Subject: Knife cutting machine for shoe and bag factories

Hello,

We equip cutting rooms in shoe and bag factories. We need a CNC flatbed knife cutting machine, complete with operator station and roll stand. We expect to take 200 a year.

It must draw at least five plies together from separate rolls, each up to 1.4 m wide and 20 kg, and cut them over a length of 1.6 m. Materials are synthetic leather, fabric and foam: 10 mm of firm stack, 20 mm of lofty material or 45 mm of sponge. Cutting takes up to 200 N along the blade. The plies must not shift, and parts should follow the file within 0.5 mm.

A typical 1.6 m lay has 40 m of contour and 200 small holes in two sizes. The parts differ from one end of the lay to the other. We want it finished in two minutes, including feeding.

Operators load at one end and pick parts off the other while the machine runs. Anything that travels over the table must stop, even from full speed, before it presses hard on a person, wherever that person reaches in. Live electrical parts must be behind locked covers.

The whole line has to stand in 7.5 by 2.7 m with its doors shut, and weigh no more than 1.8 t, because many workshops are upstairs. The rooms are indoors, with a lot of textile and foam dust.

Each site gives us 380 V three-phase on a 32 A feed, with up to 13 kW connected load, and air at 6 bar. Our software runs on a 21.5 inch screen with a VESA 75 mount.

Please send us your concept, and say plainly where it falls short.

Regards,
Purchasing, cutting-room equipment

---

**1. Two minutes a lay needs two independent knives**

An oscillating knife at 7000 strokes a minute makes 117 strokes a second. With corners I assume an average of 400 mm/s, or 3.4 mm a stroke, and 0.4 s a hole including the move. The blade is 5.4 mm wide and tapers to a point over its last 3 mm. With a taper of 13 mm it would be 1.3 mm wide through the belt's 3 mm felt, so with at most half a stroke's advance it would slit only 3.0 mm of 3.4, and the bottom ply would stay joined. With the short taper it is 3.6 mm wide at 2 mm into the felt. Straights would run faster than the average, so the controller holds them to 3.6 × 117 = 420 mm/s; the blade's thrust and cut have to be tested at that speed.

- One head: 40/0.4 + 200 × 0.4 + 10 s of feeding = 190 s. Too slow.
- Two heads: 50 + 40 + 10 = 100 s. Holding the straights to 420 mm/s makes it longer, but two minutes allow 70 s for each head's 20 m, or 290 mm/s on average.

Two heads on one beam would share their X motion, which only suits matching parts. These parts differ, so each head gets its own gantry on common rails. The heads face each other, with each knife 180 mm in front of its beam. The controller keeps the beams' rail faces 540 mm apart, so the knives come within 180 mm along the table. Together they reach 1780 × 1660 mm.

**2. Feeding plies without slip**

A fixed table would stop both knives while parts are cleared. A felt conveyor belt, 1700 mm wide, carries the lay out instead. It drives only the bottom ply, so a shuttle clamps the whole stack and moves 400 mm in step with the belt. A second clamp holds the stack while the shuttle returns open. Four strokes feed 1.6 m.

Under the belt lie four vacuum zones, each with a valve. At only 2 kPa over 5.4 m², with friction of 0.3, the belt would drag with 3.2 kN. The feed drive gives 50 N m / 0.0615 m = 810 N, and 1950 N at peak, so the controller shuts the valves before feeding.

The roll rack has six shafts of 25 × 3 mm stainless tube. A 20 kg roll bends one with 55 N m, or 53 MPa.

**3. Height over the belt**

The beams clear the belt by 52 mm. The blade has 55 mm of cutting length. A sprung presser foot yields 67 mm; with the blade 2 mm into the felt it needs 62 on 45 mm of sponge, and all 67 on 50 mm. Two rotary punches sit beside each knife for the two hole sizes. The brief doesn't give these, so I assume 3 and 4 mm; the chucks take other sizes on the same 8 mm shank. Blade and punches clear 25 mm of stack while the other works. For sponge the punches must be taken out, so the buyer must say whether it needs small holes.

**4. Driving the gantries square**

With one motor, a 2 m cross shaft of 20 mm would twist by 0.012 rad as it accelerates the far side's half of a 76 kg gantry at 10 m/s², with 380 N or 7.3 N m. That is 0.22 mm at the pinion, nearly half of the tolerance. So each side has a 750 W servo inside the beam's end, a 4:1 toothed belt and a pinion on a rack.

| Axis | Available | Needed |
|---|---|---|
| X, each side | 2.39 × 4 × 0.9 / 0.0191 = 450 N, peak 1350 N; 1500 mm/s | 480 N with the head in the middle, or about 550 N with it at one end, for 10 m/s² with an estimated 76 kg, and 20 kg for the turning rotors and pulleys; above the continuous rating, so only in short bursts |
| Y | 4.8 / 0.0191, less friction = 240 N, peak 720 N | 160 N for 10 m/s² with a 16 kg head |
| Z | 0.32 × 2π × 0.85 / 0.005, rounded down = 330 N | 290 N from one punch at a time + 22 N foot springs = 312 N; both at once would need 602 N, from its 1000 N peak |
| Blade turning | 0.32 × 3, less losses = 0.9 N m | an assumed side force of 200 N at the blade's edge, 2.7 mm off axis = 0.54 N m |

At peak, the X pinion's tooth force of 1440 N acts 21.5 mm from the leg bearing. It bends the 17 mm C45 shaft to 64 MPa, or about 74 MPa with the helical teeth's thrust, and loads that 6003 bearing with about 2.2 kN, under its static rating of about 3.2 kN. With its torque, and doubled for notches, the shaft's stress is about 175 MPa; C45 bears about 250 MPa in reversed bending. A bridge carries the outer bearing. A keyless bush rated at 130 N m holds the large pulley and can be eased to square the gantry. Z has a brake, because the head would sink without power.

**5. Stopping before a person is pressed**

Two X motors at three times their rated torque give 2 × 3 × 2.39 × 4 / 0.0191 = 3000 N. Friction helps in braking and adds about 300 N. That slows 76 kg, and 20 kg for the turning parts, at 34 m/s². From 1.5 m/s that takes 33 mm, or 38 mm with the head at one end, where one motor has 55 kg to slow. With an assumed 12 mm, or 8 ms, for the controller and 4 mm for the switch, I allow 54 mm. That has to be measured, as the bumpers leave only 6 mm more.

The bumpers at the discharge side yield 60 mm, and so do those of the rear gantry toward the hood. Their rods stand out 64 mm for that; with 50 mm they would yield only 47, which is 7 mm too little. Infrared beams between the outer bumpers stop a gantry before contact, but they pass 112 mm above the belt. A lower hand can meet the gantry's beam, which has no bumper over the belt. Between the gantries three of the four bumpers yield only 13 mm, no infrared beam guards that gap, and the heads that cross it have no bumpers. A light curtain stands at the entry, 110 mm from the shuttle's clamp at its nearest. A hand at 2 m/s covers that in 55 ms; the shuttle's stopping time, and the gap where the beams ignore the plies, have to be checked against it.

**6. Making 200 a year**

- **Frame:** sawn S235 hollow sections, welded. Hollow tube keeps the mass down. The rail seats are milled after welding and stress relief, because welding pulls them out of line. They start 12 mm thick and are cut to 10, which leaves a 2 mm shoulder for the rail.
- **Skins, doors and console:** laser-cut and bent steel, mostly 1.5 or 2 mm. This needs no dedicated press tools.
- **Beams:** 6063 extrusion. At 400 beams a year a die is reasonable. One milled face carries both Y rails, and 1.5 mm of stock stays as a shoulder.
- **Leg plates, carriages, slides and tool blocks:** milled 6061. Where they have pockets, the corners are rounded for the cutter.
- **Pinion shafts and bumper rods:** turned and ground C45.
- **Main rollers:** precision tube on welded discs and stubs. The rubber cover is ground to a crown after bonding, so the belt tracks.
- **Deck:** bent aluminium pans under 5 mm perforated skins, on 24 jacks that take out frame error.
- **Bought:** rails, racks, servos, ball screws, knife and punch units, blower, filter, cylinders, valves and electrics.

**7. Cables, hoses and dust**

Two X chains share one tray on the near cabinet, with their loops at opposite ends. Cables climb the near legs, pass through the beams and enter a Y chain on top. Each servo has one hybrid cable for power and encoder. A 76 mm hose leads the vacuum through a dust filter to the blower. Two filter fans blow into the electrical cabinet. Its latches lock with a key. So does the lid of the blower's terminal box, which otherwise would be behind screwed panels only.

**8. Assembly and service**

1. Weld the frame and skins, relieve stress, mill the rail seats and paint.
2. Fit X rails, racks and end stops.
3. Lower in blower and rollers; set the jacks to a dial gauge on a gantry and head fitted for the time being; lay the deck; splice and tension the belt.
4. Fit the feeder.
5. Measure each gantry's span and face its four block pads to suit. Fit near leg, beam and far leg.
6. Fit X drives and X chains, then heads and Y chains, then gear plates.
7. Close hood and doors; place console and rack.

An X motor comes out through its leg plate with the leg left on. The blower slides out through a rear hatch, once its filter and silencer are off and it is lowered from its rubber mounts.

**9. Check against the brief**

The model that follows doesn't have the further guarding named below the table, nor the new places for console and roll rack. Its release waits for these, and for a test in which the knife cuts the bottom ply through.

| Target | Verdict |
|---|---|
| 200 a year | The processes suit it; shop capacity for four machines a week has to be worked out |
| Five plies, 1.4 m wide, 20 kg rolls | Six shafts and 1660 mm cutting width are enough, and the shafts' 53 MPa is far below their yield at about 200 MPa; whether the shuttle's 340 N draws five full rolls is to be tested |
| 1.6 m cutting length | Met: 1780 mm, by both knives together |
| Loading and picking while it runs | Open: the rolls hang outside the hood, but opening its lid to lay in new plies stops the machine, so these have to be joined to the old ones outside; the place for picking parts isn't drawn yet |
| 10 / 20 / 45 mm of material | Room is there for 25 mm of stack, or 50 mm of sponge with the punches out; cut quality to be tested |
| 200 N along the blade | Not shown yet: standing still, the knife cylinder's 28 mm bore gives 616 mm² × 0.6 N/mm² = 370 N at 6 bar. In use I assume 250 N, and still 200 N at 4.8 bar, but moving the 126 g of plunger and blade takes up to 270 N at the stroke's ends. The bore takes a quarter more air than one of 25 mm through the same tube and may slow its strokes, and the cutting with them; force and strokes are to be tested at the head, and the plunger made lighter if they fall short. Z holds 330 N, against 200 N and about 45 N from the foot springs |
| Plies must not shift | To be tested, with the blower's power capped |
| 0.5 mm accuracy | To be tested |
| Two minutes a lay | To be tested: by its width in the felt the blade parts the bottom ply at up to 3.6 × 117 = 420 mm/s. A lay takes more than the calculated 100 s, as the straights are held to that speed; whether the knives keep the 290 mm/s average that two minutes need is to be tested |
| Stop before pressing a person | **Missed**: at the discharge side and toward the hood 60 mm is enough by calculation, but only for what meets a bumper or breaks the infrared beam; 13 mm between the gantries is not enough |
| Live parts behind locked covers | Met: drives and mains gear are behind doors that lock with a key, and the blower's terminal box has a lid with a key lock |
| 7.5 × 2.7 m | Open: 6.76 × 2.37 m as drawn, over handles and buttons, which leaves 0.33 m of width for the screens. Each lay brings out 1.6 m of parts, but beyond the belt's end there are only the 0.48 m up to the console's front and the 0.74 m still free, or 1.22 m. Console and roll rack must move to make room for the discharge curtain and the place for picking parts |
| 1.8 t | To be weighed: 1.57 t is an estimate of the machine as drawn, and the 0.23 t left must cover its error as well as the screens, the discharge curtain and the place for picking parts |
| 380 V, 32 A, 13 kW | 13 kW isn't certain, even with the blower capped. Rated outputs alone would reach 13 kW, before losses: 7.5 kW blower, 5.15 kW servos, 0.35 kW for 24 V. At an assumed efficiency of 80% for servos with their drives and 85% for the 24 V supply, these two draw 5.15 / 0.8 + 0.35 / 0.85 = 6.85 kW. So the blower's inverter is set to draw at most 6 kW, at some cost in vacuum, which makes 12.85 kW. With so little to spare, the total must be measured and the cap lowered if 13 kW is exceeded. Two phases each carry 2 kW of servo drives besides the blower, so their current is to be tested against 32 A |
| Air at 6 bar | Knife, punches and clamps are rated at 6 bar; the knife is assumed to keep its 200 N down to 4.8 bar, and the effect of any pressure loss on punches and clamps is to be tested |
| Dust | Filters fitted; service interval to be tested |
| 21.5 inch screen, VESA 75 | Met by the monitor specified, with a screen of 476 × 268 mm |

The gap between the gantries and the space below the infrared beams need further guarding before people may reach in there: screens with safety switches along both long sides, and an equally tall light curtain across the discharge end. Its lowest beams must ignore the parts that lie through it, which leaves a gap for a hand as well. How far out it must stand for that, and where parts are picked beyond it, has to be worked out. Two more points stay open. The punches come out for sponge, and must be longer and mounted higher, with a longer stroke, if the buyer needs small holes in it. The 540 mm spacing can make one gantry wait for the other; what that adds to the two minutes has to be worked out on typical lays.

design.py (build123d, millimetres) builds the pieces and their assembly, and ends with product, the parts list, where each made piece names the folder of its shop programs. Its other words: bodies: what moves as one, the first standing still; joins: how the copies of a body hold; joints: a tree, each at 0 in the pose drawn; stops: copies that meet at the end of a range; loops: pins that close a linkage; couples: gears, screws, belts and cables; springs: their two ends; cables: drawn only; order: each copy with the way it comes from, and how far; show: about six seconds of the product at work; beside: lies by the product; slings: cloth or cord fast to two bodies; yearly: how many are made in a year; spec: the ratings, loads, sizes and flows of such a product; drives: what moves each axis; tools: tool points with their payload. Part 1 of 7:

FILE: design.py
"""Twin-gantry CNC flatbed knife cutter with vacuum conveyor, multi-ply feeder, console and roll rack.

x runs along the table toward the hood. h is the distance from the centre line, to either side.
On a gantry u runs from the beam's rail face toward the other gantry; on a head v runs along the beam.
"""
import math
from collections import defaultdict
from contextlib import contextmanager

from build123d import *


# ---------------------------------------------------------------- sizes: body
LENGTH, HALF = 3900, 1160  # cabinets and hood
SKIRT_Z, CABINET_Z = 95, 500
SKIN, COVER = 2, 1.5  # sheet thicknesses
LONG_BEND = 4  # inside radius of the folds that run the whole length
END_X, END_H = -95, 1075  # discharge panel, and where its cut corners begin
FRAME_H = 962  # outer face of the frame
WALL_H = FRAME_H + SKIN
POST, BEAM_TUBE, SILL_WIDE = 80, 100, 80
POST_H = FRAME_H - POST / 2
CROSS_SILL_Z = SKIRT_Z + SKIN
SILL_Z = CROSS_SILL_Z + 50
POST_Z, SIDE_BEAM_Z, TABLE_Z = SILL_Z + 60, 700, 800
INNER_H = FRAME_H - BEAM_TUBE
FRONT_X, SIDE_BEAM_END, REAR_BEAM_X = -30, 2990, 3200
REAR_X = LENGTH - SKIN
POST_XS = (FRONT_X + POST / 2, 780, 1540, 2350, 2860, 3260, 3830)
FOOT_XS, FOOT_H, FOOT_PAD = (1540, 2350, 3720), 1070, 20
FRONT_FOOT_X, FRONT_FOOT_H = -45, 1015
DOOR_Z, DOOR_HIGH, DOOR_GAP, DOOR_DEEP = 297.5, 295, 3, 16
LONG_BAY, MAINS_BAY, HOOD_BAYS = (55, 1633), (1695, 2484), ((2608, 3190), (3255, 3837))
DOOR_WIDE, HOOD_DOOR_WIDE, HINGE_OUT = 783, 576, 4.5
DOOR_SWINGS = {"near": (186, 171, 163, 178, 186), "far": (186, 179, 179, 178, 186), "console": (165,)}  # until a door lies on the wall or on its neighbour
LATCH_IN, GRILLE, GRILLE_IN = 48, 148, 265  # latch from the free edge, grille from the hinged edge
HOOD_X, BROW_X, LEDGE_Z, BROW_Z, HOOD_Z = 2548, 2685, 848, 922, 1022
HOOD_R, HOOD_TURN, HOOD_CURVE_X = 420, 42, 3540  # the hood's rounded back
ACCESS = (2740, 3755, 565, 857)  # access panel in the hood's side
TRIM_H, TRIM_Z = 1008, (797, 846)
TRAY_H, TRAY_WIDE, TRAY_HIGH = 1128, 62, 30
CABLE_SLOT_X, CABLE_SLOT, CABLE_SLOT_PITCH = 1235, (56, 42), 96  # from the cabinet up to each chain
TRAY_LID, TRAY_SEAL = 216, 8  # lengths of the lid over those slots, and of the seal at each end
END_SCREWS, WALL_SCREW_X, WALL_SCREW_ZS = [(1015, 162.5), (1015, 432.5)], 0, (550, 655)
HINGE_X, LID_GAP, LID_TUBE, LID_RIB_H, LID_FRAME_XS = 2900, 5.5, 30, 1135, (2945, 3515)  # the hood's lid
LID_REST_X, LID_SWITCH_X, HOOD_LUG_H, HOOD_BEAM_X = 3480, 3410, HALF - 20, HINGE_X - 45
STRUT_FOOT, STRUT_HEAD, STRUT_LONG, STRUT_STROKE = (HINGE_X + 150, HOOD_Z - 130), (HINGE_X + 430, HOOD_Z - 55), 485, 200
HATCH, EXHAUST_Y, FEED_STOP = (-424, 424, 190, 724), 1040, (1060, 780)  # in the rear panel
FLOOR_HOLE, MAINS_HOLE, MAINS_CABLE = (720, -1000), (1660, -1010), 18
FLOOR_LEADS, FLOOR_LEAD_R = {-1: 14, 0: 10, 1: 7, 2: 5}, 14  # quarter turns round the floor hole, and diameters
SILL_PLAY, CABINET_END_PLAY = 1, 0.5  # of the wall round the sills, and of the cabinet's end in its skin
VENT, VENT_PITCH, VENT_ROW, VENT_AT = (8, 50), 16, 600, (2000, 465)  # the door fans blow in, and the air leaves through the wall over the inverter

# ---------------------------------------------------------------- sizes: deck and conveyor
BELT_Z, FELT, BELT_H = 850, 3, 850
DECK_XS, DECK_LONG, DECK_H = (225, 1025, 1825, 2625), 798, 860  # four vacuum zones
DECK_SKIN, SUCTION_PITCH, RIB_HIGH, RIB_X, DECK_SCREW_H = 5, 50, 40, 200, 700
JACK_HIGH, JACK_HEAD = 22, 12  # under each deck screw
CROSS_Z = TABLE_Z - JACK_HIGH
ZONE_X, DUCT, MANIFOLD_Z = 100, 63, 610
MANIFOLD_XS, OUTLET_X, HOSE = (260, 2790), 2600, 76
ROLLER, ROLLER_H, JOURNAL, LAGGING = 120, 860, 25, 3
ROLLER_Z = BELT_Z - FELT - ROLLER / 2
NOSE_X, DRIVE_X = -245, 3095
RETURN_ROLLER, RETURN_Z, RETURN_XS = 70, 570, (-72, 3030)
TAKE_UP = (12, 94)  # the rear one goes so far up and down: 100 of belt, 1.4 %
PLATE, NOSE_PLATE_H = 12, 954
ARM_X, NOSE_COVER_X, NOSE_COVER_R, NOSE_COVER_H = -175, -52, 68, 1020
UCFL_BOLTS = 99  # UCFL205
TORQUE_PINS = ((DRIVE_X - 40, ROLLER_Z - 55), (DRIVE_X + 40, ROLLER_Z - 55))
GEARBOX_H, TORQUE_EYE, TORQUE_ARM = 1030, (DRIVE_X - 150, ROLLER_Z - 55), 10
BLOWER_X, BLOWER_FEET, BLOWER_PAD = 3545, (300, 260), 15

# ---------------------------------------------------------------- sizes: guides and racks
# width, height, waist, screw, counterbore depth | block height, gap, width, length, steel length, holes along, across, depth
RAIL_20 = (20, 17.5, 14.6, 5, 8.5, 30, 4.6, 44, 77.5, 50.5, 36, 32, 6)  # profile rail, size 20
RAIL_15 = (15, 15, 11, 4, 5.3, 28, 4.3, 34, 61.4, 39.4, 26, 26, 5)  # profile rail, size 15
RAIL_HOLE_PITCH, RACK_HOLE_PITCH = 60, 125
RAIL_PITCH = 2 * RAIL_HOLE_PITCH  # the long rails are screwed at every second hole
TOOTH_PITCH, PINION_TEETH, RACK, RACK_LINE = 5, 24, 17, 15.5
PINION_R = TOOTH_PITCH * PINION_TEETH / (2 * math.pi)
SEAT_H, SEAT_XS, SEAT_Z, SEAT_STOCK = FRAME_H + 10, (2, 2438), (708, 798), 2  # the stock stays as a shoulder under the rail
X_RAIL_Z, X_RAIL_X, X_RAIL_LONG = 734, 1220, 2464
X_RACK_X, X_RACK_LONG, X_RACK_H = 1235, 2400, SEAT_H + 20
X_STOPS = ((-53, NOSE_PLATE_H + PLATE / 2, 1), (2491, FRAME_H, -1))  # x, the face under its pad (nose plate, side beam), the way it points
X_STOP_Z, X_STOP, X_STOP_PAD, X_BUFFER = X_RAIL_Z + 11, (40, 56), 10, 40  # square and height; the buffer meets the block pad
X_STOP_HEEL = (23, 36)  # length and height; it goes under the nose cover
AXIS_BUFFERS = {"X": (37, 27, 33), "Y": (28, 20, 26)}  # diameters of belly and ends, length
X_TRAVEL, X_OVERRUN = 1560, 40

# ---------------------------------------------------------------- sizes: gantry
GANTRY_XS, HEAD_YS = {"A": 185, "B": 2285}, {"A": -780, "B": -830}
BEAM_WIDE, BEAM_Z, BEAM_TOP, BEAM_H = 140, 902, 1047, 1012
LEDGE_U, RACK_LEDGE_Z, TROUGH_U, TROUGH_Z = -41, 1020, -91, 1039
BEAM_PORTS = ((-129, 913), (-11, 913), (-129, 1036), (-52, 1036))
BEAM_DOWELS, BEAM_STOCK = ((-133, 965), (-4.5, 958)), 1.5  # the stock stays as a shoulder under the lower rail
Y_RAIL_ZS, Y_RAIL_LONG, Y_RACK_LONG, Y_TRAVEL = (924, 992), 1980, 1800, 830
LEG_U, LEG_WIDE, LEG_THICK, LEG_Z = -40, 200, 15, 640
LEG_H = BEAM_H + LEG_THICK
X_BLOCK_US = (LEG_U - 62, LEG_U + 62)
PINION_Z = 750
X_BELT = (5, 96, 24, 150, 15)  # pitch, driven teeth, driving teeth, belt teeth, width
BELT_LEAN, X_BELT_H = 7.5, 1042.5
PINION_SEAT = 34.99  # 6003 bearings, 35 N7
BRIDGE_H, BRIDGE_THICK, BRIDGE_POSTS = 1058, 14, ((-68, -62), (68, -62), (0, 100))
SHAFT_SHIM = 0.3  # picked at assembly, so that the pinion shaft has no end play
POST_SPIGOT, POST_SPIGOT_LONG, LOCKING_BUSH = 15, 3, (20, 38, 18)
LEG_SLOT = (-19, 965)  # cable way into the beam, beside the motor
MOTOR_WINDOW, MOTOR_RECESS, MOTOR_PLATE, MOTOR_SLIDE = (-110, -12, 922, 1009), (-113, 1.5, 900, 1028), (84, 120, 8), 4
HOME_SWITCH, INPUT_BOX, LEG_EARTH = (LEG_U, 656), (40, 842), (15, 860)
LEG_COVER_H, LEG_COVER_Z, LEG_SCREW_ZS = 1100, (620, 898), (700, 875)
LEG_NOSE, LEG_NOSE_Z = (136, 73), 813.5
CHAIN_COVER, CHAIN_COVER_H, CHAIN_NOTCH = (-136, 58, 620, 770), 1158, (-35, 670)
HOUSING_LONG, HOUSING_Z, HOUSING_H, HOUSING_US = 326, (900, 1025), 1122, {"A": 52, "B": -78}
HOUSING_WALL, HOUSING_BACK, HOUSING_BOLTS, HOUSING_SCREW_XS = 3, 10, ((12, 915), (45, 915), (20, 1005)), (-140, 140)
BUMPER_H, BUMPER_Z, BUMPER_TRAVEL, SENSOR_CABLE_Z = 1092, 962, 60, 927
BUMPERS = {"Long": (104, 71), "Rear": (64, 71), "Short": (16, 31), "Inner": (130, 31)}  # bare rod and sleeve
X_CHAIN = (50, 35, 64, 1080, 120)  # width, height, radius, lower run, upper run
LANES = [(13.5 - 9 * (k // 2), 4.5 - 9 * (k % 2)) for k in range(8)] + [(-8, 11)]  # across and up in the X chain
LANE_CABLES = (7, 7, 6, 5, 5, 5, 10, 4, 4)
X_CHAIN_U, LEG_WINDOW = -140, (44, 32)
Y_CHAIN, Y_CHAIN_R, Y_CHAIN_END, CHAIN_WALL = (50, 25), 58, 70, 1.5

# ---------------------------------------------------------------- sizes: head
CARRIAGE_U, CARRIAGE_THICK, CARRIAGE_V, CARRIAGE_Z = 28, 12, 122.5, (905, 1188)
FACE_U = CARRIAGE_U + CARRIAGE_THICK
Y_BLOCK_V, Y_MOUNT_Z = 90, 1052
Y_PINION_U = LEDGE_U + RACK_LINE + PINION_R
Y_MOUNT_BOLTS, Y_MOUNT_DOWELS = ([(v, Y_MOUNT_Z + 5) for v in vs] for vs in ((-72, -15, 15, 72), (-60, 60)))
Y_MOUNT_V, MESH_SHIM = 80, 0.5
HEAD_COVER_U, HEAD_COVER_Z, HEAD_SCREW_ZS = (-140, 98), (1068, 1236), (1082, 1112)
Z_RAIL_V, Z_RAIL_Z, Z_RAIL_LONG, Z_BLOCK_Z, Z_RANGE = 45, 1045, 160, 1060, (-52, 28)  # the last 7 down are for shorter blades
SLIDE_U, SLIDE_V, SLIDE_Z = FACE_U + 28, 62, (980, 1095)
Z_SCREW_U, Z_LEAD, Z_SHELF_Z = 61, 5, (1165, 1185)
Z_STOP_PIN, Z_STOP_SEAT, Z_STOP_V, Z_OVERRUN = (8, 24), 7.99, 20, 3  # ISO 2338 8 m6: the nut bracket lands on two before the nut leaves its screw
Z_SHELF_BOLTS, RETAINER_V, Z_BEARING_Z = ((-22, 1175), (22, 1175)), 19, Z_SHELF_Z[1] - 15.7  # the rings stand proud, so the retainer clamps them
Z_BELT, Z_BELT_Z = (3, 20, 20, 80, 9), 1213.5
NUT_BOLTS = [(16 * math.sin(math.radians(a)), 16 * math.cos(math.radians(a))) for a in (45, 135, 225, 315)]
KNIFE_U, TOOL_U, TOOL_V, TOOL_Z = 180, (SLIDE_U + 12, 225), 58, (985, 1040)
TOOL_BOLTS = [(v, z) for v in (-16, 16) for z in (997, 1028)]
C_BELT, C_BELT_Z, C_MOTOR_Z, C_BRIDGE_V = (3, 72, 24, 90, 9), 1049.5, 1072, 32
NECK, SLEEVE, SLEEVE_SEAT, SLEEVE_Z = 43, 50, 64.99, (978, 1064)  # 43 mm tool neck; 6810 bearings, 65 N7
NECK_KEY, NECK_THREAD, NECK_NUT = 6, 40, 9
BLADE_Z, KNIFE_BORE, KNIFE_STROKE, KNIFE_TOP = 903, 28, 8, 1210
FOOT_Z, FOOT_THICK, FOOT_ROD_V, FOOT_TRAVEL = 880, 10, 46, 67  # it lies on the stack before blade or punch goes in
FOOT_BEVEL, FOOT_RIM, FOOT_HOLE_RIM = 30, 4, 2  # angle, and how high the bevels rise
BUSH_FLANGE = 1
BUSH_Z = (TOOL_Z[0] - BUSH_FLANGE, TOOL_Z[1] + BUSH_FLANGE)
PUNCH_US, PUNCH_V, PUNCH_STROKE, PUNCH_Z = (142, 198), -84, 50, 927  # blade and punches pass 25 of stack while the other works; the punches come out for sponge
PUNCH_MOTOR = 30
PUNCH_BOLTS = ((120, 1029), (168, 1029))
VALVE_U, VALVE_Z, VALVE_BOX = 70, 1078.5, (100, 93, 50)
BOARD, BOARD_HOLES, BOARD_AT = (90, 70), (80, 60), (-78, 1125)
BOARD_THICK, BOARD_CORNER = 1.6, 3
CONTROL_PLUG, REED_PLUG, VALVE_PLUGS = (0, -26), (27.5, -26), [(9 * (k - 3.5), 24) for k in range(8)]  # JST XH sockets on the board
CHAIN_ARM_BOLTS, Z_CABLE_HOLE = ((40, 1149), (60, 1149)), (105, 1052)

CLAMP_X, CLAMP_H, CLAMP_BAR, CLAMP_WALL, CLAMP_STRIP, CLAMP_STROKE, CLAMP_OPEN = 2720, 1000, 40, 4, 5, 60, 20
SHUTTLE_X, SHUTTLE_TRAVEL, SHUTTLE_RAIL_X, SHUTTLE_RAIL_LONG = 3330, 400, 3530, 540
SHUTTLE_RAIL_H = FRAME_H - BEAM_TUBE / 2
REAR_CROSS_XS = (3240, 3820)
ENTRY_X, ENTRY_Z, ENTRY_ROLLER = 4150, 832, 50
FEED_Z, FEED_THICK, FEED_H, FEED_XS = BELT_Z + CLAMP_STRIP, 3, 925, (DRIVE_X, ENTRY_X - 19)  # the table steps down on the belt
FEED_SCREW_YS, ENTRY_BAR_X = (-660, -220, 220, 660), 4070
JAW, JAW_YS = (30, 40), range(-770, 771, 220)
CURTAIN_X, CURTAIN_H, CURTAIN_HIGH = 3860, 945, 150

# ---------------------------------------------------------------- sizes: console
CONSOLE_Y, CONSOLE_WIDE, CONSOLE_Z = -810, 480, 80
DESK_X, COLUMN_X, CONSOLE_BACK = -780, -630, -360
KNEE_Z, KNEE_R, DESK_Z, CONSOLE_TOP = 755, 140, 908, 1055
SLOPE_XS, BUTTON_YS = (-550, -412), (120, -40, -165)
CONSOLE_DOOR, SHORT_LATCH_IN = (-620, -384, 88, 531), 22
MONITOR_X, MONITOR_Z, MONITOR, MONITOR_POST_X = -490, 1290, (526, 302, 26), -384
CASTOR_HIGH = 65

# ---------------------------------------------------------------- sizes: roll rack
RACK_X, RACK_H, RACK_TUBE, RACK_BASE, RACK_TOP = 5555, 880, 50, 800, 1700  # for rolls of 25 kg
RACK_FOOT, RACK_LEAN, RACK_Z = 155, 2.5, 75  # posts from the middle at the base, their lean, underside of the base
SEAT_OUT, ROLL_SHAFT, ROLL_SHAFT_H, STOP_DISC, STOP_DISC_H = 95, 25, 980, 205, 790
FRONT_SEAT_ZS, REAR_SEAT_ZS, EMPTY_SEAT_Z = (1640, 1235, 830, 425), (1515, 1110, 705), 830

# ---------------------------------------------------------------- sizes: bought standards
# flange, pilot, bolt circle, bolt, flange thickness, shaft, shaft length, key
SERVO_80, SERVO_60, SERVO_40 = (80, 70, 90, 6, 8, 19, 35, 6), (60, 50, 70, 5, 8, 14, 38, 5), (40, 30, 46, 4, 5, 8, 25, 0)
CLEAR = {3: 3.4, 4: 4.5, 5: 5.5, 6: 6.6, 8: 9, 10: 11, 12: 13.5}
PITCH = {3: 0.5, 4: 0.7, 5: 0.8, 6: 1, 8: 1.25, 10: 1.5, 12: 1.75, 16: 2}
PANEL_HOLE = 22.3  # 22 mm panel devices
DOWEL_PRESS, DOWEL_SLIP, DOWEL_LONG = 4.99, 5.02, 20  # reamed for ISO 2338 5 m6
LEAD_IN = 0.5

STEEL, SHEET, ALU, ALU_SHEET, PROFILE = "mild steel S235", "steel DC01", "aluminium 6061-T6", "aluminium 5052-H32", "aluminium 6063-T6"
WHITE, NAVY, YELLOW, BLACK, SILVER, ZINC = "#eef3f6 paint", "#0e1f45 paint", "#e6b00f paint", "black paint", "anodised aluminium", "zinc steel"

X, Y, Z = Vector(1, 0, 0), Vector(0, 1, 0), Vector(0, 0, 1)
AXES = {"X": X, "Y": Y, "Z": Z}
CENTRE = [(0, 0)]


# ================================================================ features
# A feature along X is placed by (y, z), along Y by (x, z), along Z by (x, y), and runs from a to b.
def spot(axis, point, level):
    p, q = point
    return Vector({"X": (level, p, q), "Y": (p, level, q), "Z": (p, q, level)}[axis])


def grid(dp, dq, centre=(0, 0)):
    """The four corners of a hole pattern."""
    return [(centre[0] + i * dp / 2, centre[1] + j * dq / 2) for i in (-1, 1) for j in (-1, 1)]


def row(length, pitch, centre=0):
    """Evenly spaced places along a bar, centred on it."""
    count = int((length - 30) // pitch) + 1
    return [centre + (k - (count - 1) / 2) * pitch for k in range(count)]


def polar(radius, degrees, centre=(0, 0)):
    return centre[0] + radius * math.cos(math.radians(degrees)), centre[1] + radius * math.sin(math.radians(degrees))


def blend(before, corner, after, radius):
    """Start, middle and end of the arc that rounds a corner; a negative radius gives a chamfer."""
    a, b = (before - corner).normalized(), (after - corner).normalized()
    half = math.acos(max(-1, min(1, a.dot(b)))) / 2
    if radius < 0:
        return corner - a * radius, None, corner - b * radius
    reach = radius / math.tan(half)
    return corner + a * reach, corner + (a + b).normalized() * (radius / math.sin(half) - radius), corner + b * reach


def outline(points):
    """A closed sketch through (p, q) or (p, q, corner radius)."""
    spots = [Vector(p[0], p[1]) for p in points]
    turns = [blend(spots[k - 1], spots[k], spots[(k + 1) % len(spots)], p[2]) if len(p) > 2 and p[2] else (spots[k], None, spots[k]) for k, p in enumerate(points)]
    edges = []
    for (start, middle, end), (following, _, _) in zip(turns, turns[1:] + turns[:1]):
        if middle is not None:
            edges.append(Edge.make_three_point_arc(start, middle, end))
        elif start != end:
            edges.append(Edge.make_line(start, end))
        if (following - end).length > 1e-5:
            edges.append(Edge.make_line(end, following))
    return Face(Wire(edges))


def oblong(p0, p1, q0, q1, radius=0):
    return outline([(p0, q0, radius), (p1, q0, radius), (p1, q1, radius), (p0, q1, radius)])


def window(centre, wide, high, radius=0):
    return oblong(centre[0] - wide / 2, centre[0] + wide / 2, centre[1] - high / 2, centre[1] + high / 2, radius)


def slot(centre, d, travel, degrees=0):
    with BuildSketch(mode=Mode.PRIVATE) as sketch:
        with Locations(centre):
            SlotCenterToCenter(travel, d, rotation=degrees)
    return sketch.sketch.face()


def hexagon(flats):
    return outline([polar(flats / math.sqrt(3), 60 * k) for k in range(6)])


def folded(line, thick):
    """The section of a bent sheet: one surface follows the line, the metal lies to its right. A corner may carry its inside radius."""
    spots = [Vector(p[0], p[1]) for p in line]
    ways = [(b - a).normalized() for a, b in zip(spots, spots[1:])]
    near, far = [], []
    for k, p in enumerate(spots):
        before, after = ways[max(k - 1, 0)], ways[min(k, len(ways) - 1)]
        shift = (before.cross(Z) + after.cross(Z)) * (thick / (1 + before.dot(after)))
        inside, left = line[k][2] if len(line[k]) > 2 else thick, before.cross(after).Z > 0
        radii = (0, 0) if k in (0, len(ways)) else (inside, inside + thick) if left else (inside + thick, inside)
        near.append((p.X, p.Y, radii[0]))
        far.append((p.X + shift.X, p.Y + shift.Y, radii[1]))
    return outline(near + far[::-1])


def pad(axis, sketches, a, b, mode=Mode.ADD):
    """Extrudes one sketch or several."""
    plane = {"X": Plane.YZ.offset(a), "Y": Plane.XZ.offset(-a), "Z": Plane.XY.offset(a)}[axis]
    faces = [plane * face for face in (sketches if isinstance(sketches, list) else [sketches])]
    extrude(faces, amount=b - a, dir=AXES[axis], mode=mode)


def pocket(axis, sketches, a, b):
    pad(axis, sketches, a, b, Mode.SUBTRACT)


def block(x0, x1, y0, y1, z0, z1, mode=Mode.ADD):
    pad("Z", oblong(x0, x1, y0, y1), z0, z1, mode)


def boss(axis, points, d, a, b, mode=Mode.ADD):
    with Locations(*[Plane(spot(axis, p, (a + b) / 2), z_dir=AXES[axis]) for p in points]):
        Cylinder(d / 2, abs(b - a), mode=mode)


def holes(axis, points, d, a, b):
    boss(axis, points, d, a, b, Mode.SUBTRACT)


def blind(axis, points, d, face, end):
    """Blind tapped holes: the thread runs from the face to the end, and the tap drill goes three pitches further."""
    holes(axis, points, d, face, end)
    holes(axis, points, d - PITCH[d], face, end + math.copysign(3 * PITCH[d], end - face))


def cone(axis, points, wide, narrow, face, end):
    """Takes a cone off the mouths of holes."""
    with Locations(*[Plane(spot(axis, p, (face + end) / 2), z_dir=AXES[axis] * (end - face)) for p in points]):
        Cone(wide / 2, narrow / 2, abs(end - face), mode=Mode.SUBTRACT)


def seat_bore(axis, points, d, face, end, lead=LEAD_IN):
    """Bores for bearings and spigots, with a lead-in."""
    holes(axis, points, d, face, end)
    cone(axis, points, d + 2 * lead, d, face, face + math.copysign(lead, end - face))


def turned(profile, mode=Mode.ADD):
    """Revolves (diameter, z) or (diameter, z, chamfer) about Z."""
    revolve(Plane.XZ * outline([(p[0] / 2, p[1], -p[2] if len(p) > 2 else 0) for p in profile]), Axis.Z, mode=mode)


def box_tube(axis, wide, high, wall, a, b, centre=(0, 0)):
    pad(axis, window(centre, wide, high, 1.5 * wall), a, b)
    pocket(axis, window(centre, wide - 2 * wall, high - 2 * wall, wall / 2), a, b)


def round_tube(axis, d, wall, a, b):
    boss(axis, CENTRE, d, a, b)
    holes(axis, CENTRE, d - 2 * wall, a, b)


def pan(long, wide, thick, flanges, radius=None):
    """A sheet on z = 0 with flanges bent up to these heights at -x, +x, -y and +y, and relieved corners."""
    edges, bend = (-long / 2, long / 2, -wide / 2, wide / 2), thick + (radius or thick)
    flat = [e - math.copysign(bend, e) * bool(f) for e, f in zip(edges, flanges)]
    shut = [e - math.copysign(thick + 0.3, e) * bool(f) for e, f in zip(edges, flanges)]
    block(*flat, 0, thick)
    for k, (edge, high) in enumerate(zip(edges, flanges)):
        if high:
            axis, ends = ("Y", slice(2, 4)) if k < 2 else ("X", slice(0, 2))
            line = [(edge, high), (edge, 0, bend - thick), (flat[k] - math.copysign(1, edge), 0)]
            pad(axis, folded(line if edge > 0 else line[::-1], thick), *flat[ends])
            pad(axis, oblong(edge, edge - math.copysign(thick, edge), bend + thick, high), *shut[ends])


# ================================================================ list of pieces
PIECES, MIRROR_AXIS, MAKERS = {}, {}, {}


def listed(name, entry, symmetric):
    """Enters a piece. symmetric: the own axis along which it is its own mirror image; None if it has a left and a right hand."""
    def enter(make):
        MIRROR_AXIS[name] = symmetric
        for full in [name] if symmetric else [name + " right", name + " left"]:
            PIECES[full] = {**entry, "folder": full.lower().replace(" ", "_").replace("-", "_")} if "bought" not in entry else entry
        MAKERS[name] = make
        return make
    return enter


def made(name, material, finish, symmetric="Y", **more):
    return listed(name, {"material": material, "finish": finish, **more}, symmetric)


def bought(name, what, material, finish, grams, symmetric="Y", **more):
    return listed(name, {"bought": what, "material": material, "finish": finish, "grams": grams, **more}, symmetric)


def threads(axis, points, d, a, b, male=False, pitch=None):
    return [{"male": male, "d": d, "pitch": pitch or PITCH[d], "from": spot(axis, p, a), "to": spot(axis, p, b)} for p in points]


def left_hand(part):
    with BuildPart() as mirrored:
        mirror(part, about=Plane.XZ)
    return mirrored.part


# ================================================================ standard parts
FASTENERS = {"ISO4762": "Cap screw", "ISO7380": "Button screw", "ISO10642": "Countersunk screw", "ISO4017": "Hexagon bolt", "ISO4026": "Set screw", "ISO4032": "Nut", "ISO7040": "Lock nut", "ISO7089": "Washer"}
CAP_HEAD = {3: 5.5, 4: 7, 5: 8.5, 6: 10, 8: 13, 10: 16, 12: 18}
FLATS, NUT_HIGH = {6: 10, 8: 13, 10: 16, 12: 18, 16: 24}, {6: 5.2, 16: 14.8}
WASHER = 2.5  # ISO 7089 M12


def make_screw(standard, d, length):
    with BuildPart() as screw:
        boss("Z", CENTRE, d, -length, 0)
        if standard == "ISO4762":
            boss("Z", CENTRE, CAP_HEAD[d], 0, d)
            pocket("Z", hexagon(0.8 * d), 0.45 * d, d)
        elif standard == "ISO7380":
            turned([(0, 0), (1.9 * d, 0), (1.9 * d, 0.1 * d), (1.5 * d, 0.38 * d), (0.9 * d, 0.55 * d), (0, 0.55 * d)])
            pocket("Z", hexagon(0.62 * d), 0.15 * d, d)
        elif standard == "ISO10642":
            turned([(0, 0), (2.24 * d, 0), (d, -0.62 * d), (0, -0.62 * d)])
            pocket("Z", hexagon(0.6 * d), -0.4 * d, 0)
        elif standard == "ISO4017":
            pad("Z", hexagon(FLATS[d]), 0, 0.625 * d)
        else:
            pocket("Z", hexagon(d / 2), -min(0.5 * d, length / 2), 0)
    return screw.part


def make_nut(standard, d):
    with BuildPart() as nut:
        pad("Z", hexagon(FLATS[d]), 0, NUT_HIGH[d])
        if standard == "ISO7040":
            turned([(0, NUT_HIGH[d]), (FLATS[d] - 0.6, NUT_HIGH[d]), (FLATS[d] - 0.6, d + 1, 0.7), (0, d + 1)])
        holes("Z", CENTRE, d, 0, d + 1)
    return nut.part


def make_washer():
    with BuildPart() as washer:
        round_tube("Z", 24, 5.5, 0, WASHER)
    return washer.part


def dowel(d, long):
    with BuildPart() as part:
        turned([(0, 0), (d, 0, d / 10), (d, long, d / 10), (0, long)])
    return part.part


@bought("Dowel 5x20", "ISO2338 5x20", "steel", "bright steel", 3)
def make_dowel():
    return dowel(5, DOWEL_LONG)


@bought("Dowel 8x24", "ISO2338 8x24", "steel", "bright steel", 9)
def make_stop_pin():
    return dowel(*Z_STOP_PIN)


@bought("Dog screw M6x6", "set screw ISO 4028 M6 x 6 with dog point and thread lock", "steel", "blackened steel", 1, threads=threads("Z", CENTRE, 6, 2, 6, True))
def make_dog_screw():
    """The tip is z = 0."""
    with BuildPart() as part:
        turned([(0, 0), (4, 0), (4, 2), (6, 2), (6, 6), (0, 6)])
        pocket("Z", hexagon(3), 4, 6)
    return part.part


NUTS = {  # flats, height, thread, pitch
    "Sensor nut M8": (13, 4, 8, 1, "jam nut M8 x 1"),
    "Jack nut M10": (16, 5, 10, 1, "jam nut DIN 439 M10 x 1"),
    "Sensor nut M12": (17, 4, 12, 1, "jam nut M12 x 1"),
    "Panel nut": (27, 5, 22, 1.5, "panel nut M22 x 1.5"),
    "Gland nut": (38, 5, 32, 1.5, "gland nut M32 x 1.5"),
}
for nut_name, (flats, high, d, pitch, title) in NUTS.items():
    bought(nut_name, title, *(("steel", ZINC) if "DIN" in title else ("brass", "chrome")), math.ceil(0.007 * (flats ** 2 - d ** 2) * high), threads=threads("Z", CENTRE, d, 0, high, pitch=pitch))(None)


def make_special_nut(name):
    flats, high, d = NUTS[name][:3]
    with BuildPart() as part:
        pad("Z", hexagon(flats), 0, high)
        holes("Z", CENTRE, d, 0, high)
    return part.part


def ring(bore, outside, wide, inner):
    """One ring of a sealed ball bearing, standing on z = 0; the outer one carries the seals."""
    land = bore + 0.3 * (outside - bore)
    with BuildPart() as part:
        if inner:
            turned([(bore, 0), (land, 0), (land, wide), (bore, wide)])
        else:
            lip = outside - 0.25 * (outside - bore)
            turned([(outside, 0), (outside, wide), (lip, wide), (lip, wide - 0.4), (land + 0.4, wide - 0.4), (land + 0.4, 0.4), (lip, 0.4), (lip, 0)])
    return part.part


BEARINGS = {"6003": ((17, 35, 10), "sealed ball bearing 6003-2RS, 17 x 35 x 10", 39), "7000": ((10, 26, 8), "angular contact ball bearing 7000, 10 x 26 x 8", 19), "6810": ((50, 65, 7), "sealed ball bearing 6810-2RS, 50 x 65 x 7", 52)}
for number, (_, title, grams) in BEARINGS.items():
    bought(f"Bearing {number} inner ring", title, "bearing steel", "bright steel", round(0.35 * grams))(None)
    bought(f"Bearing {number} outer ring", title, "bearing steel", "bright steel", round(0.65 * grams))(None)


def make_bearing_ring(number, inner):
    return ring(*BEARINGS[number][0], inner)


# ---------------------------------------------------------------- profile rails: along x, standing on z = 0
def rail_section(size, play=0):
    wide, high, waist = size[0] / 2 + play, size[1], size[2] / 2 + play
    half = [(wide, -play), (wide, 0.45 * high), (waist, 0.58 * high), (waist, 0.68 * high), (wide, 0.8 * high), (wide, high + play)]
    return outline(half + [(-p, q) for p, q in half[::-1]])


def rail(size, length):
    high, d, sink, pitch = size[1], size[3], size[4], RAIL_HOLE_PITCH
    with BuildPart() as part:
        pad("X", rail_section(size), -length / 2, length / 2)
        holes("Z", [(x, 0) for x in row(length, pitch)], CLEAR[d], 0, high)
        holes("Z", [(x, 0) for x in row(length, pitch)], CAP_HEAD[d] + 0.8, high - sink, high)
    return part.part


def rail_block(size):
    high, gap, wide, long, steel, along, across, deep = size[5:]
    with BuildPart() as part:
        block(-steel / 2, steel / 2, -wide / 2, wide / 2, gap, high)
        block(-long / 2, long / 2, 0.5 - wide / 2, wide / 2 - 0.5, gap, high - 1.2)  # end caps and seals
        pocket("X", rail_section(size, 0.1), -long / 2, long / 2)
        holes("Z", grid(along, across), size[3], high - deep, high)
    return part.part


def guide(name, size, length):
    """Enters a rail and its blocks."""
    title = f"profile rail and carriage {size[0]}, standard, {length} long, {17.8 if size is RAIL_20 else 11.4} kN"
    bought(name + " rail", title, "bearing steel", "ground steel", round(length * (2.21 if size is RAIL_20 else 1.45)))(None)
    bought(name + " block", title, "bearing steel", "ground steel", 300 if size is RAIL_20 else 180, threads=threads("Z", grid(*size[10:12]), size[3], size[5], size[5] - size[12]))(None)


GUIDES = {"X": (RAIL_20, X_RAIL_LONG), "Y": (RAIL_15, Y_RAIL_LONG), "Z": (RAIL_15, Z_RAIL_LONG), "Shuttle": (RAIL_20, SHUTTLE_RAIL_LONG)}
for axis_name, (rail_size, rail_long) in GUIDES.items():
    guide(axis_name, rail_size, rail_long)


def make_rail(name):
    return rail(*GUIDES[name])


def make_block(name):
    return rail_block(GUIDES[name][0])


# ---------------------------------------------------------------- racks and pinions
X_RACK_SET, Y_RACK_SET = (f"helical rack and pinion set, module 1.5, 24 teeth, hardened, {n} long" for n in (X_RACK_LONG, Y_RACK_LONG))
RACK_HOLE, RACK_DRILL = 7, 6  # screws from the rack's back; in their holes the rack is set true to its rail, and into mesh


def rack(length):
    """Along x with its back on y = 0 and its teeth toward +y; a gap lies at the middle."""
    flank, gap, root = math.tan(math.radians(20)), TOOTH_PITCH / 4 + 0.06, RACK_LINE - 1.9
    top, bottom = gap + (RACK - RACK_LINE) * flank, gap - 1.9 * flank
    count = int(length / 2 / TOOTH_PITCH) - 1
    teeth = [(k * TOOTH_PITCH + p, q) for k in range(-count, count + 1) for p, q in ((-top, RACK), (-bottom, root), (bottom, root), (top, RACK))]
    with BuildPart() as part:
        pad("Z", outline([(-length / 2, 0), (-length / 2, RACK), *teeth, (length / 2, RACK), (length / 2, 0)]), 0, RACK)
        holes("Z", [(x, RACK_HOLE) for x in row(length, RACK_HOLE_PITCH)], RACK_DRILL, 0, RACK)
        holes("Z", [(x, RACK_HOLE) for x in row(length, RACK_HOLE_PITCH)], 9.5, RACK - 6, RACK)
    return part.part


def pinion_teeth():
    """Involute teeth, one of them on +x."""
    base = PINION_R * math.cos(math.radians(20))
    involute = lambda r: math.degrees(math.tan(math.acos(min(base / r, 1))) - math.acos(min(base / r, 1)))
    flank = [(r, 90 / PINION_TEETH - 0.15 + involute(PINION_R) - involute(r)) for r in (PINION_R - 1.9, base, PINION_R, PINION_R + 1.5)]
    return outline([polar(r, 360 * k / PINION_TEETH + a) for k in range(PINION_TEETH) for r, a in [(r, -a) for r, a in flank] + flank[::-1]])


def keyed_bore(d, key, a, b):
    """A bore with a DIN 6885 keyway on +x."""
    holes("Z", CENTRE, d, a, b)
    if key:
        block(0, d / 2 + 0.46 * key, -key / 2, key / 2, a, b, Mode.SUBTRACT)


@bought("X rack", X_RACK_SET, "steel", "blackened steel", 4600, "X")
def make_x_rack():
    return rack(X_RACK_LONG)


@bought("X pinion", X_RACK_SET, "steel", "blackened steel", 125)
def make_x_pinion():
    with BuildPart() as part:
        pad("Z", pinion_teeth(), 0, RACK)
        keyed_bore(15, 5, 0, RACK)
    return part.part


@bought("Y rack", Y_RACK_SET, "steel", "blackened steel", 3450, "X")
def make_y_rack():
    return rack(Y_RACK_LONG)


@bought("Y pinion", Y_RACK_SET, "steel", "blackened steel", 175, threads=threads("X", [(0, 23)], 5, -14, -7))
def make_y_pinion():
    with BuildPart() as part:
        pad("Z", pinion_teeth(), 0, RACK - 1)
        boss("Z", CENTRE, 28, RACK - 1, 29)
        keyed_bore(14, 5, 0, 29)
        holes("X", [(0, 23)], 5, -14, 0)
    return part.part


@bought("Key 5x5x14", "parallel key DIN 6885 A 5 x 5 x 14", "steel", "bright steel", 3)
def make_key():
    with BuildPart() as part:
        pad("Z", slot((0, 0), 5, 9), 0, 5)
    return part.part


# ---------------------------------------------------------------- toothed belts and pulleys
def pitch_radius(pitch, teeth):
    return pitch * teeth / (2 * math.pi)


def centres(stage):
    """The distance between the two shafts of a belt stage."""
    pitch, large, small, teeth, _ = stage
    r1, r2, distance = pitch_radius(pitch, large), pitch_radius(pitch, small), pitch * teeth / 4
    for _ in range(30):
        lean = math.asin((r1 - r2) / distance)
        distance = (pitch * teeth - r1 * (math.pi + 2 * lean) - r2 * (math.pi - 2 * lean)) / (2 * math.cos(lean))
    return distance


def toothed_belt(stage):
    """The driven pulley's axis is z, the driving one's lies on +x; a tooth sits at each end."""
    pitch, large, small, teeth, wide = stage
    r1, r2, distance = pitch_radius(pitch, large), pitch_radius(pitch, small), centres(stage)
    lean = math.asin((r1 - r2) / distance)
    wrap, run = r1 * (math.pi / 2 + lean), distance * math.cos(lean)

    def along(s, out):  # the upper half, from the far side of the driven pulley
        if s < wrap:
            return polar(r1 + out, 180 - math.degrees(s / r1))
        if s < wrap + run:
            return polar(s - wrap, -math.degrees(lean), polar(r1 + out, 90 - math.degrees(lean)))
        return polar(r2 + out, math.degrees((pitch * teeth / 2 - s) / r2), (distance, 0))

    land, back = -0.11 * pitch, 0.24 * pitch
    tooth = ((-0.27, land), (-0.17, -0.48 * pitch), (0.17, -0.48 * pitch), (0.27, land))
    half = [along((k + f) * pitch, out) for k in range(teeth // 2 + 1) for f, out in tooth if 0 < k + f < teeth / 2]
    with BuildPart() as part:
        with BuildSketch():
            with BuildLine():
                a, b = polar(r1 + back, 90 - math.degrees(lean)), polar(r2 + back, 90 - math.degrees(lean), (distance, 0))
                ThreePointArc((a[0], -a[1]), (-r1 - back, 0), a)
                Line(a, b)
                ThreePointArc(b, (distance + r2 + back, 0), (b[0], -b[1]))
                Line((b[0], -b[1]), (a[0], -a[1]))
            make_face()
        extrude(amount=wide / 2, both=True)
        pocket("Z", outline(half + [(p, -q) for p, q in half[::-1]]), -wide / 2, wide / 2)
    return part.part


def pulley_rim(pitch, teeth, belt):
    """Teeth and flanges, centred on z = 0, with a groove on +x."""
    r, face, flange = pitch_radius(pitch, teeth), belt / 2 + 1, pitch / 4 + 0.25
    groove = ((-0.33, -0.115), (-0.26, -0.54), (0.26, -0.54), (0.33, -0.115))
    pad("Z", outline([polar(r + out * pitch, 360 * (k + f) / teeth) for k in range(teeth) for f, out in groove]), -face, face)
    for side in (-1, 1):
        boss("Z", CENTRE, round(2 * r + pitch), side * face, side * (face + flange))


def hub_pulley(pitch, teeth, belt, hub, hub_end, bore, key, screw, screw_z):
    with BuildPart() as part:
        pulley_rim(pitch, teeth, belt)
        boss("Z", CENTRE, hub, belt / 2 + 1, hub_end)
        keyed_bore(bore, key, -belt, hub_end)
        holes("X", [(0, screw_z)], screw, -hub / 2, 0)
    return part.part


PULLEYS = {  # pitch, teeth, belt, hub, end of the hub, bore, key, set screw and its height
    "X motor pulley": (5, 24, 15, 33, 20, 19, 6, 5, 15),
    "Z pulley": (3, 20, 9, 18, 14.5, 8, 0, 4, 10.5),
    "C motor pulley": (3, 24, 9, 18, 14.5, 8, 0, 4, 10.5),
}
for pulley_name, p in PULLEYS.items():
    bought(pulley_name, f"timing pulley HTD {p[0]}M, {p[1]} teeth, {p[2]} mm belt, long hub, bore {p[5]}", "aluminium", SILVER, 55 if p[0] == 5 else 14, threads=threads("X", [(0, p[8])], p[7], -p[3] / 2, -p[5] / 2))(None)


def make_pulley(name):
    return hub_pulley(*PULLEYS[name])


@bought("X driven pulley", f"timing pulley HTD 5M, 96 teeth, 15 mm belt, bore {LOCKING_BUSH[1]} for a locking bush", "aluminium", SILVER, 620)
def make_x_driven_pulley():
    with BuildPart() as part:
        pulley_rim(X_BELT[0], X_BELT[1], X_BELT[4])
        for side in (-1, 1):
            turned([(64, 4 * side), (130, 4 * side), (130, 11 * side), (64, 11 * side)], Mode.SUBTRACT)
        holes("Z", [polar(48, 60 * k) for k in range(6)], 26, -4, 4)
        holes("Z", CENTRE, LOCKING_BUSH[1], -11, 11)
    return part.part


@bought("Locking bush", "keyless clamping bush 20 x 38 x 18, self-centring, eight M4 screws, 130 N m", "steel", "blackened steel", 115)
def make_locking_bush():
    bore, outside, long = LOCKING_BUSH
    with BuildPart() as part:
        turned([(bore - 0.04, -long / 2, 0.5), (outside + 0.03, -long / 2, 0.5), (outside + 0.03, long / 2), (bore - 0.04, long / 2)])
        heads = [polar((bore + outside) / 4, 45 * k) for k in range(8)]
        boss("Z", heads, CAP_HEAD[4], long / 2, long / 2 + 4)
        pocket("Z", [Pos(*p) * hexagon(3) for p in heads], long / 2 + 2, long / 2 + 4)
    return part.part


@bought("C sleeve pulley", "timing pulley HTD 3M, 72 teeth, 9 mm belt, bore 50, keyway", "aluminium", SILVER, 85, threads=threads("X", [(0, 10.5)], 4, -31, -SLEEVE / 2))
def make_c_sleeve_pulley():
    with BuildPart() as part:
        pulley_rim(C_BELT[0], C_BELT[1], C_BELT[4])
        boss("Z", CENTRE, 54, TOOL_Z[1] - C_BELT_Z, 0)
        boss("Z", CENTRE, 62, 0, 14.5)
        holes("Z", CENTRE, SLEEVE, -10, 15)
        block(0, SLEEVE / 2 + 1.5, -NECK_KEY / 2, NECK_KEY / 2, -10, 15, Mode.SUBTRACT)
        holes("X", [(0, 10.5)], 4, -31, 0)
    return part.part


BELTS = {"X belt": X_BELT, "Z belt": Z_BELT, "C belt": C_BELT}
for belt_name, p in BELTS.items():
    bought(belt_name, f"timing belt HTD {p[0]}M, {p[0]} mm pitch, {p[4]} wide, endless, {p[0] * p[3]} long", "rubber", "black rubber", round(p[0] ** 2 * p[3] * p[4] / 1300), flexible=True)(None)


def make_belt(name):
    return toothed_belt(BELTS[name])


# ---------------------------------------------------------------- servo motors: the flange's face on z = 0, the shaft toward +z
def servo_bolts(size, centre=(0, 0)):
    return [polar(size[2] / 2, 45 + 90 * k, centre) for k in range(4)]


def servo_case(size, length):
    side, pilot, circle, bolt, flange, shaft = size[:6]
    corner = side - (circle / 2 - 1.05 * bolt) * math.sqrt(2)  # the corners are cut back for the screws
    with BuildPart() as part:
        pad("Z", window((0, 0), side, side, side / 16), -flange, 0)
        pad("Z", window((0, 0), side, side, -corner), 0.25 * side - length, -flange)
        boss("Z", CENTRE, circle - 2.2 * bolt - 2, -length, 0.25 * side - length)  # encoder
        block(side / 4, side / 2, -7, 7, -length, 0.25 * side - length)  # socket of the hybrid cable
        boss("Z", CENTRE, pilot - 0.03, 0, 2.5)
        holes("Z", servo_bolts(size), CLEAR[bolt], -flange, 0)
        holes("Z", CENTRE, shaft + 0.1, -20, 2.5)
    return part.part


SHAFT_FLAT = 0.5  # under the set screw, where a shaft has no key


def servo_shaft(size):
    d, length, key = size[5:]
    with BuildPart() as part:
        turned([(0, -20), (d, -20), (d, length, 0.5), (0, length)])
        if key:
            block(0, d / 2 + 0.4 * key, -key / 2, key / 2, length - 24, length - 2)
        else:
            block(-d, SHAFT_FLAT - d / 2, -d, d, 6, length, Mode.SUBTRACT)
    return part.part


SERVOS = {  # standard face, length, grams
    "X servo": (SERVO_80, 125, 2500, "AC servo motor 750 W 220 V, 2.39 N m, 3000 rpm, 17 bit absolute encoder"),
    "Y geared servo": (SERVO_60, 166, 2200, "AC servo motor 400 W 220 V with planetary gearbox 4:1, 4.8 N m, 750 rpm, 17 bit absolute encoder"),
    "Z servo": (SERVO_40, 108, 750, "AC servo motor 100 W 220 V, 0.32 N m, 3000 rpm, brake 0.32 N m, 17 bit absolute encoder"),
    "C servo": (SERVO_40, 75, 500, "AC servo motor 100 W 220 V, 0.32 N m, 3000 rpm, 17 bit absolute encoder"),
}
for servo_name, (face, _, grams, title) in SERVOS.items():
    shaft_grams = round(0.006 * face[5] ** 2 * (face[6] + 20))
    bought(servo_name + " case", title, "aluminium", "black paint", grams - shaft_grams)(None)
    bought(servo_name + " shaft", title, "steel", "bright steel", shaft_grams)(None)


def make_servo_case(name):
    return servo_case(*SERVOS[name][:2])


def make_servo_shaft(name):
    return servo_shaft(SERVOS[name][0])


# ---------------------------------------------------------------- small bought parts
@bought("Buffer", "rubber buffer 20 x 15 with stud M6 x 10", "rubber", "black rubber", 14, threads=threads("Z", CENTRE, 6, 0, -10, True))
def make_buffer():
    with BuildPart() as part:
        turned([(0, -10), (6, -10), (6, 0), (20, 0), (20, 15, 2), (0, 15)])
    return part.part


def axis_buffer(belly, end, long):
    """A barrel of elastomer that stands on z = 0."""
    with BuildPart() as part:
        turned([(0, -10), (6, -10), (6, 0), (end, 0), (belly, long / 3, -belly / 2), (belly, 2 * long / 3, -belly / 2), (end, long), (0, long)])
    return part.part


@bought("X buffer", "elastomer profile buffer 37 x 33 with stud M6 x 10, stroke 16, 65 J repeated, 110 J in a single impact", "rubber", "black rubber", 30, threads=threads("Z", CENTRE, 6, 0, -10, True))
def make_x_buffer():
    return axis_buffer(*AXIS_BUFFERS["X"])


@bought("Y buffer", "elastomer profile buffer 28 x 26 with stud M6 x 10, stroke 12, 29 J repeated, 45 J in a single impact", "rubber", "black rubber", 16, threads=threads("Z", CENTRE, 6, 0, -10, True))
def make_y_buffer():
    return axis_buffer(*AXIS_BUFFERS["Y"])


@bought("Mains gland", "cable gland M32 x 1.5 with cord grip, for 15 to 21 mm", "PA6", "black plastic", 35, threads=threads("Z", CENTRE, 32, 0, -11, True, 1.5))
def make_mains_gland():
    with BuildPart() as part:
        turned([(MAINS_CABLE, -11), (32, -11), (32, 32, 4), (MAINS_CABLE, 32)])
        for z in (0, 14):
            pad("Z", hexagon(36), z, z + 8)
        holes("Z", CENTRE, MAINS_CABLE, 0, 32)
    return part.part


@bought("Foot bush", "flanged plain bush 8 x 10 x 9.5, steel and PTFE", "steel", "grey steel", 3)
def make_foot_bush():
    """The flange seats on z = 0."""
    with BuildPart() as part:
        turned([(8, BUSH_FLANGE - 9.5), (10.04, BUSH_FLANGE - 9.5, 0.3), (10.04, 0), (15, 0), (15, BUSH_FLANGE), (8, BUSH_FLANGE)])
    return part.part


PANEL_DEVICES = {  # head diameter, height above the panel, colour
    "Emergency stop": (40, 39, "#d8261c plastic", "mushroom emergency stop 40 mm for a 22 mm hole, latching, 2 NC"),
    "Start button": (29, 14, "#17b58c plastic", "push button 22 mm, green, 1 NO, 24 V"),
    "Reset button": (29, 18, "black plastic", "push button 22 mm, black, 1 NO, 24 V"),
    "Head lamp": (30, 24, "#c22a2a plastic", "signal lamp 22 mm, red, LED 24 V"),
    "Key switch": (29, 12, "chrome", "key switch 22 mm, 1 NO, 24 V"),
    "Isolator": (68, 30, "#d8261c plastic", "door-coupling handle for a main switch, single-hole fixing 22 mm, lockable, holds the door shut when on"),
}
for device_name, (_, _, colour, title) in PANEL_DEVICES.items():
    bought(device_name, title, "PA6", colour, 60, threads=threads("Z", CENTRE, 22, 0, -14, True, 1.5))(None)


def make_panel_device(name):
    """The panel's face is z = 0."""
    head, high = PANEL_DEVICES[name][:2]
    with BuildPart() as part:
        turned([(0, -14), (22, -14), (22, 0), (29.5, 0), (29.5, 9, 1), (0, 9)])
        if name == "Isolator":
            turned([(0, -14), (20, -14), (20, -42), (16, -42), (14, -36), (0, -36)])  # funnel for the switch's shaft
        else:
            block(-7, 7, -7, 7, -42, -14)  # contacts
        if name == "Emergency stop":
            turned([(0, 9), (22, 9), (22, 21), (head, 23), (head, high, 5), (0, high)])
        elif name == "Isolator":
            turned([(0, 2), (head, 2), (head, 14, 3), (0, 14)])
            pad("Z", window((0, 0), 12, 60, 4), 14, high)
        else:
            turned([(0, 9), (head - 5, 9), (head - 5, high, 2), (0, high)])
        if name == "Key switch":
            pad("Y", window((0, high + 12), 20, 24, 6), -1.2, 1.2)
    return part.part


BUSHES = {f"Cable bush {hole}": hole for hole in (7, 22, 40, 56, 70)}
FLOOR_BUSH = "Cable bush 56"
for bush_name, hole in BUSHES.items():
    bought(bush_name, f"cable grommet for a {hole} mm hole" + ", with a membrane pierced to suit" * (bush_name == FLOOR_BUSH), "rubber", "black rubber", math.ceil(hole / 10))(None)


def make_bush(name):
    """The wall's face is z = 0."""
    hole = BUSHES[name]
    with BuildPart() as part:
        turned([(hole - 3, -5), (hole + 0.3, -5, 0.8), (hole + 0.3, 0), (hole + 5, 0), (hole + 5, 2, 1), (hole - 3, 2)])
        if name == FLOOR_BUSH:  # its membrane shuts the cabinet's floor round the leads
            boss("Z", CENTRE, hole - 3, 0, 2)
            for k, d in FLOOR_LEADS.items():
                holes("Z", [polar(FLOOR_LEAD_R, 90 * k)], d + 0.1, 0, 2)
    return part.part


GROMMETS = {"Tray grommet": CABLE_SLOT, "Leg grommet": LEG_WINDOW}
for grommet_name, (long, wide) in GROMMETS.items():
    bought(grommet_name, f"edge trim for a {long} x {wide} cut-out", "rubber", "black rubber", round((long + wide) / 30))(None)


def make_grommet(name):
    """The wall's face is z = 0."""
    long, wide = GROMMETS[name]
    with BuildPart() as part:
        for more, a, b, mode in ((5, 0, 2, Mode.ADD), (0.3, -5, 0, Mode.ADD), (-3, -5, 2, Mode.SUBTRACT)):
            pad("Z", window((0, 0), long + more, wide + more, 6 + more / 2), a, b, mode)
    return part.part

PLUGS = {"Shaft plug": ("round", ROLL_SHAFT, 3), "Post plug": ("round", 32, 2), "Rack plug": ("square", RACK_TUBE, 2), "Clamp bar plug": ("square", CLAMP_BAR, CLAMP_WALL)}  # tube and wall
for plug_name, (form, tube_size, _) in PLUGS.items():
    bought(plug_name, f"ribbed end plug for {form} tube {tube_size}", "TPE", "black rubber", round(tube_size ** 2 / 170))(None)


def make_plug(name):
    """The tube's end is z = 0."""
    form, size, wall = PLUGS[name]
    with BuildPart() as part:
        for side, corner, a, b, mode in ((size, 1.5 * wall, 0, 3, Mode.ADD), (size - 2 * wall + 0.3, wall / 2, -12, 0, Mode.ADD), (size - 2 * wall - 5, 1, -12, 0, Mode.SUBTRACT)):
            if form == "round":
                boss("Z", CENTRE, side, a, b, mode)
            else:
                pad("Z", window((0, 0), side, side, corner), a, b, mode)
    return part.part


def barrel_sensor(d, length):
    """The sensing face is z = 0."""
    with BuildPart() as part:
        turned([(0, 0), (d, 0, 0.4), (d, length - 6), (0.7 * d, length - 6), (0.7 * d, length), (0, length)])
    return part.part


@bought("Home switch", "inductive proximity switch M12 x 1, 24 V, PNP", "brass", "chrome", 30, threads=threads("Z", CENTRE, 12, 0, 44, True, 1))
def make_home_switch():
    return barrel_sensor(12, 50)


@bought("Lid switch", "inductive safety switch M12 x 1, 24 V, NO, self-testing outputs", "brass", "chrome", 30, threads=threads("Z", CENTRE, 12, 0, 44, True, 1))
def make_lid_switch():
    return barrel_sensor(12, 50)


@bought("Bumper switch", "inductive safety switch M8 x 1, 24 V, NC, self-testing outputs", "brass", "chrome", 7, threads=threads("Z", CENTRE, 8, 0, 16, True, 1))
def make_bumper_switch():
    return barrel_sensor(8, 22)


@bought("Infrared sensor", "through-beam infrared safety sensor M8 x 1, 24 V, 3 m, with test input", "brass", "black plastic", 12, threads=threads("Z", CENTRE, 8, 0, 40, True, 1))
def make_infrared_sensor():
    return barrel_sensor(8, 46)


@bought("Castor", "swivel castor 50 mm with brake, stem M10 x 15, 60 kg", "steel", "dark grey plastic", 180, threads=threads("Z", CENTRE, 10, 0, 14, True))
def make_castor():
    """The shoulder is z = 0."""
    with BuildPart() as part:
        turned([(0, -12), (40, -12), (40, -3), (26, -3), (26, 0), (10, 0), (10, 14), (0, 14)])
        for side in (-1, 1):
            pad("Y", outline([(-18, -12), (18, -12), (24, 17 - CASTOR_HIGH, 6), (6, 17 - CASTOR_HIGH, 6)]), 11 * side, 13.5 * side)
        boss("Y", [(16, 25 - CASTOR_HIGH)], 50, -9, 9)
        boss("Y", [(16, 25 - CASTOR_HIGH)], 8, -15, 15)
    return part.part


def cable_chain(wide, high, radius, lower, upper, link):
    """The loop's centre is the origin; both runs lie toward +x. The end links are open above and have two screw holes."""
    def band(inner, outer):
        return outline([(lower, -outer), (-outer, -outer, outer), (-outer, outer, outer), (upper, outer), (upper, inner), (-inner, inner, inner), (-inner, -inner, inner), (lower, -inner)])

    inner, outer = radius - high / 2, radius + high / 2
    with BuildPart() as part:
        pad("Y", band(inner, outer), -wide / 2, wide / 2)
        pocket("Y", band(inner + CHAIN_WALL, outer - CHAIN_WALL), CHAIN_WALL - wide / 2, wide / 2 - CHAIN_WALL)
        gaps = [window((x, side * radius), link / 3, high + 2) for side, run in ((-1, lower), (1, upper)) for x in range(link // 2, int(run) - 45, link)]
        gaps += [Rot(0, 0, a) * window((radius, 0), high + 4, link / 3) for a in range(108, 270, 36)]
        pocket("Y", gaps, 4 - wide / 2, wide / 2 - 4)  # between the cross bars
        pocket("Y", [oblong(lower - 30, lower, CHAIN_WALL - outer, -inner), oblong(upper - 30, upper, inner + CHAIN_WALL, outer)], 4 - wide / 2, wide / 2 - 4)
        holes("Z", grid(0, 20, (lower - 15, 0))[:2], CLEAR[4], -outer, CHAIN_WALL - outer)
        holes("Z", grid(0, 20, (upper - 15, 0))[:2], CLEAR[4], inner, inner + CHAIN_WALL)
    return part.part


# ================================================================ welded frame
CROSS_XS = [x + side * RIB_X for x in DECK_XS for side in (-1, 1)]
DECK_SCREWS = [(x, y) for x in (-RIB_X, RIB_X) for y in (-DECK_SCREW_H, 0, DECK_SCREW_H)]
X_RAIL_HOLES = [(x, X_RAIL_Z) for x in row(X_RAIL_LONG, RAIL_PITCH, X_RAIL_X)]
X_RACK_BACK = PINION_Z + PINION_R + RACK_LINE
X_RACK_HOLES = [(x, X_RACK_BACK - RACK_HOLE) for x in row(X_RACK_LONG, RACK_HOLE_PITCH, X_RACK_X)]
X_STOP_BOLTS = [(10, -12), (10, 12)]
SHUTTLE_RAIL_HOLES = [(x, 0) for x in row(SHUTTLE_RAIL_LONG, RAIL_PITCH, SHUTTLE_RAIL_X)]
ACTUATOR_BOLTS = [(x, y) for x in REAR_CROSS_XS for y in (-14, 14)]
CURTAIN_BOLTS = [(CURTAIN_X + dx, 0) for dx in (-15, 15)]


def cross_sill(half, foot):
    with BuildPart() as part:
        box_tube("Y", SILL_WIDE, 50, 3, -half, half, (0, 25))
        holes("Z", [(0, -foot), (0, foot)], 18, 0, 3)
    return part.part


@made("Cross sill", STEEL, WHITE)
def make_cross_sill():
    return cross_sill(HALF - 5, FOOT_H)


@made("Front sill", STEEL, WHITE)
def make_front_sill():
    return cross_sill(FRONT_FOOT_H + 40, FRONT_FOOT_H)


@made("Foot pad", STEEL, WHITE, threads=threads("Z", CENTRE, 16, 0, -FOOT_PAD))
def make_foot_pad():
    with BuildPart() as part:
        block(-30, 30, -30, 30, -FOOT_PAD, 0)
        holes("Z", CENTRE, 16, -FOOT_PAD, 0)
    return part.part


@bought("Levelling foot", "levelling foot M16, steel base 56, 800 kg", "steel", ZINC, 380, threads=threads("Z", CENTRE, 16, 28, 125, True))
def make_levelling_foot():
    with BuildPart() as part:
        turned([(0, 0), (56, 0), (56, 6), (24, 18), (16, 18), (16, 125, 1), (0, 125)])
        pad("Z", hexagon(24), 18, 28)
    return part.part
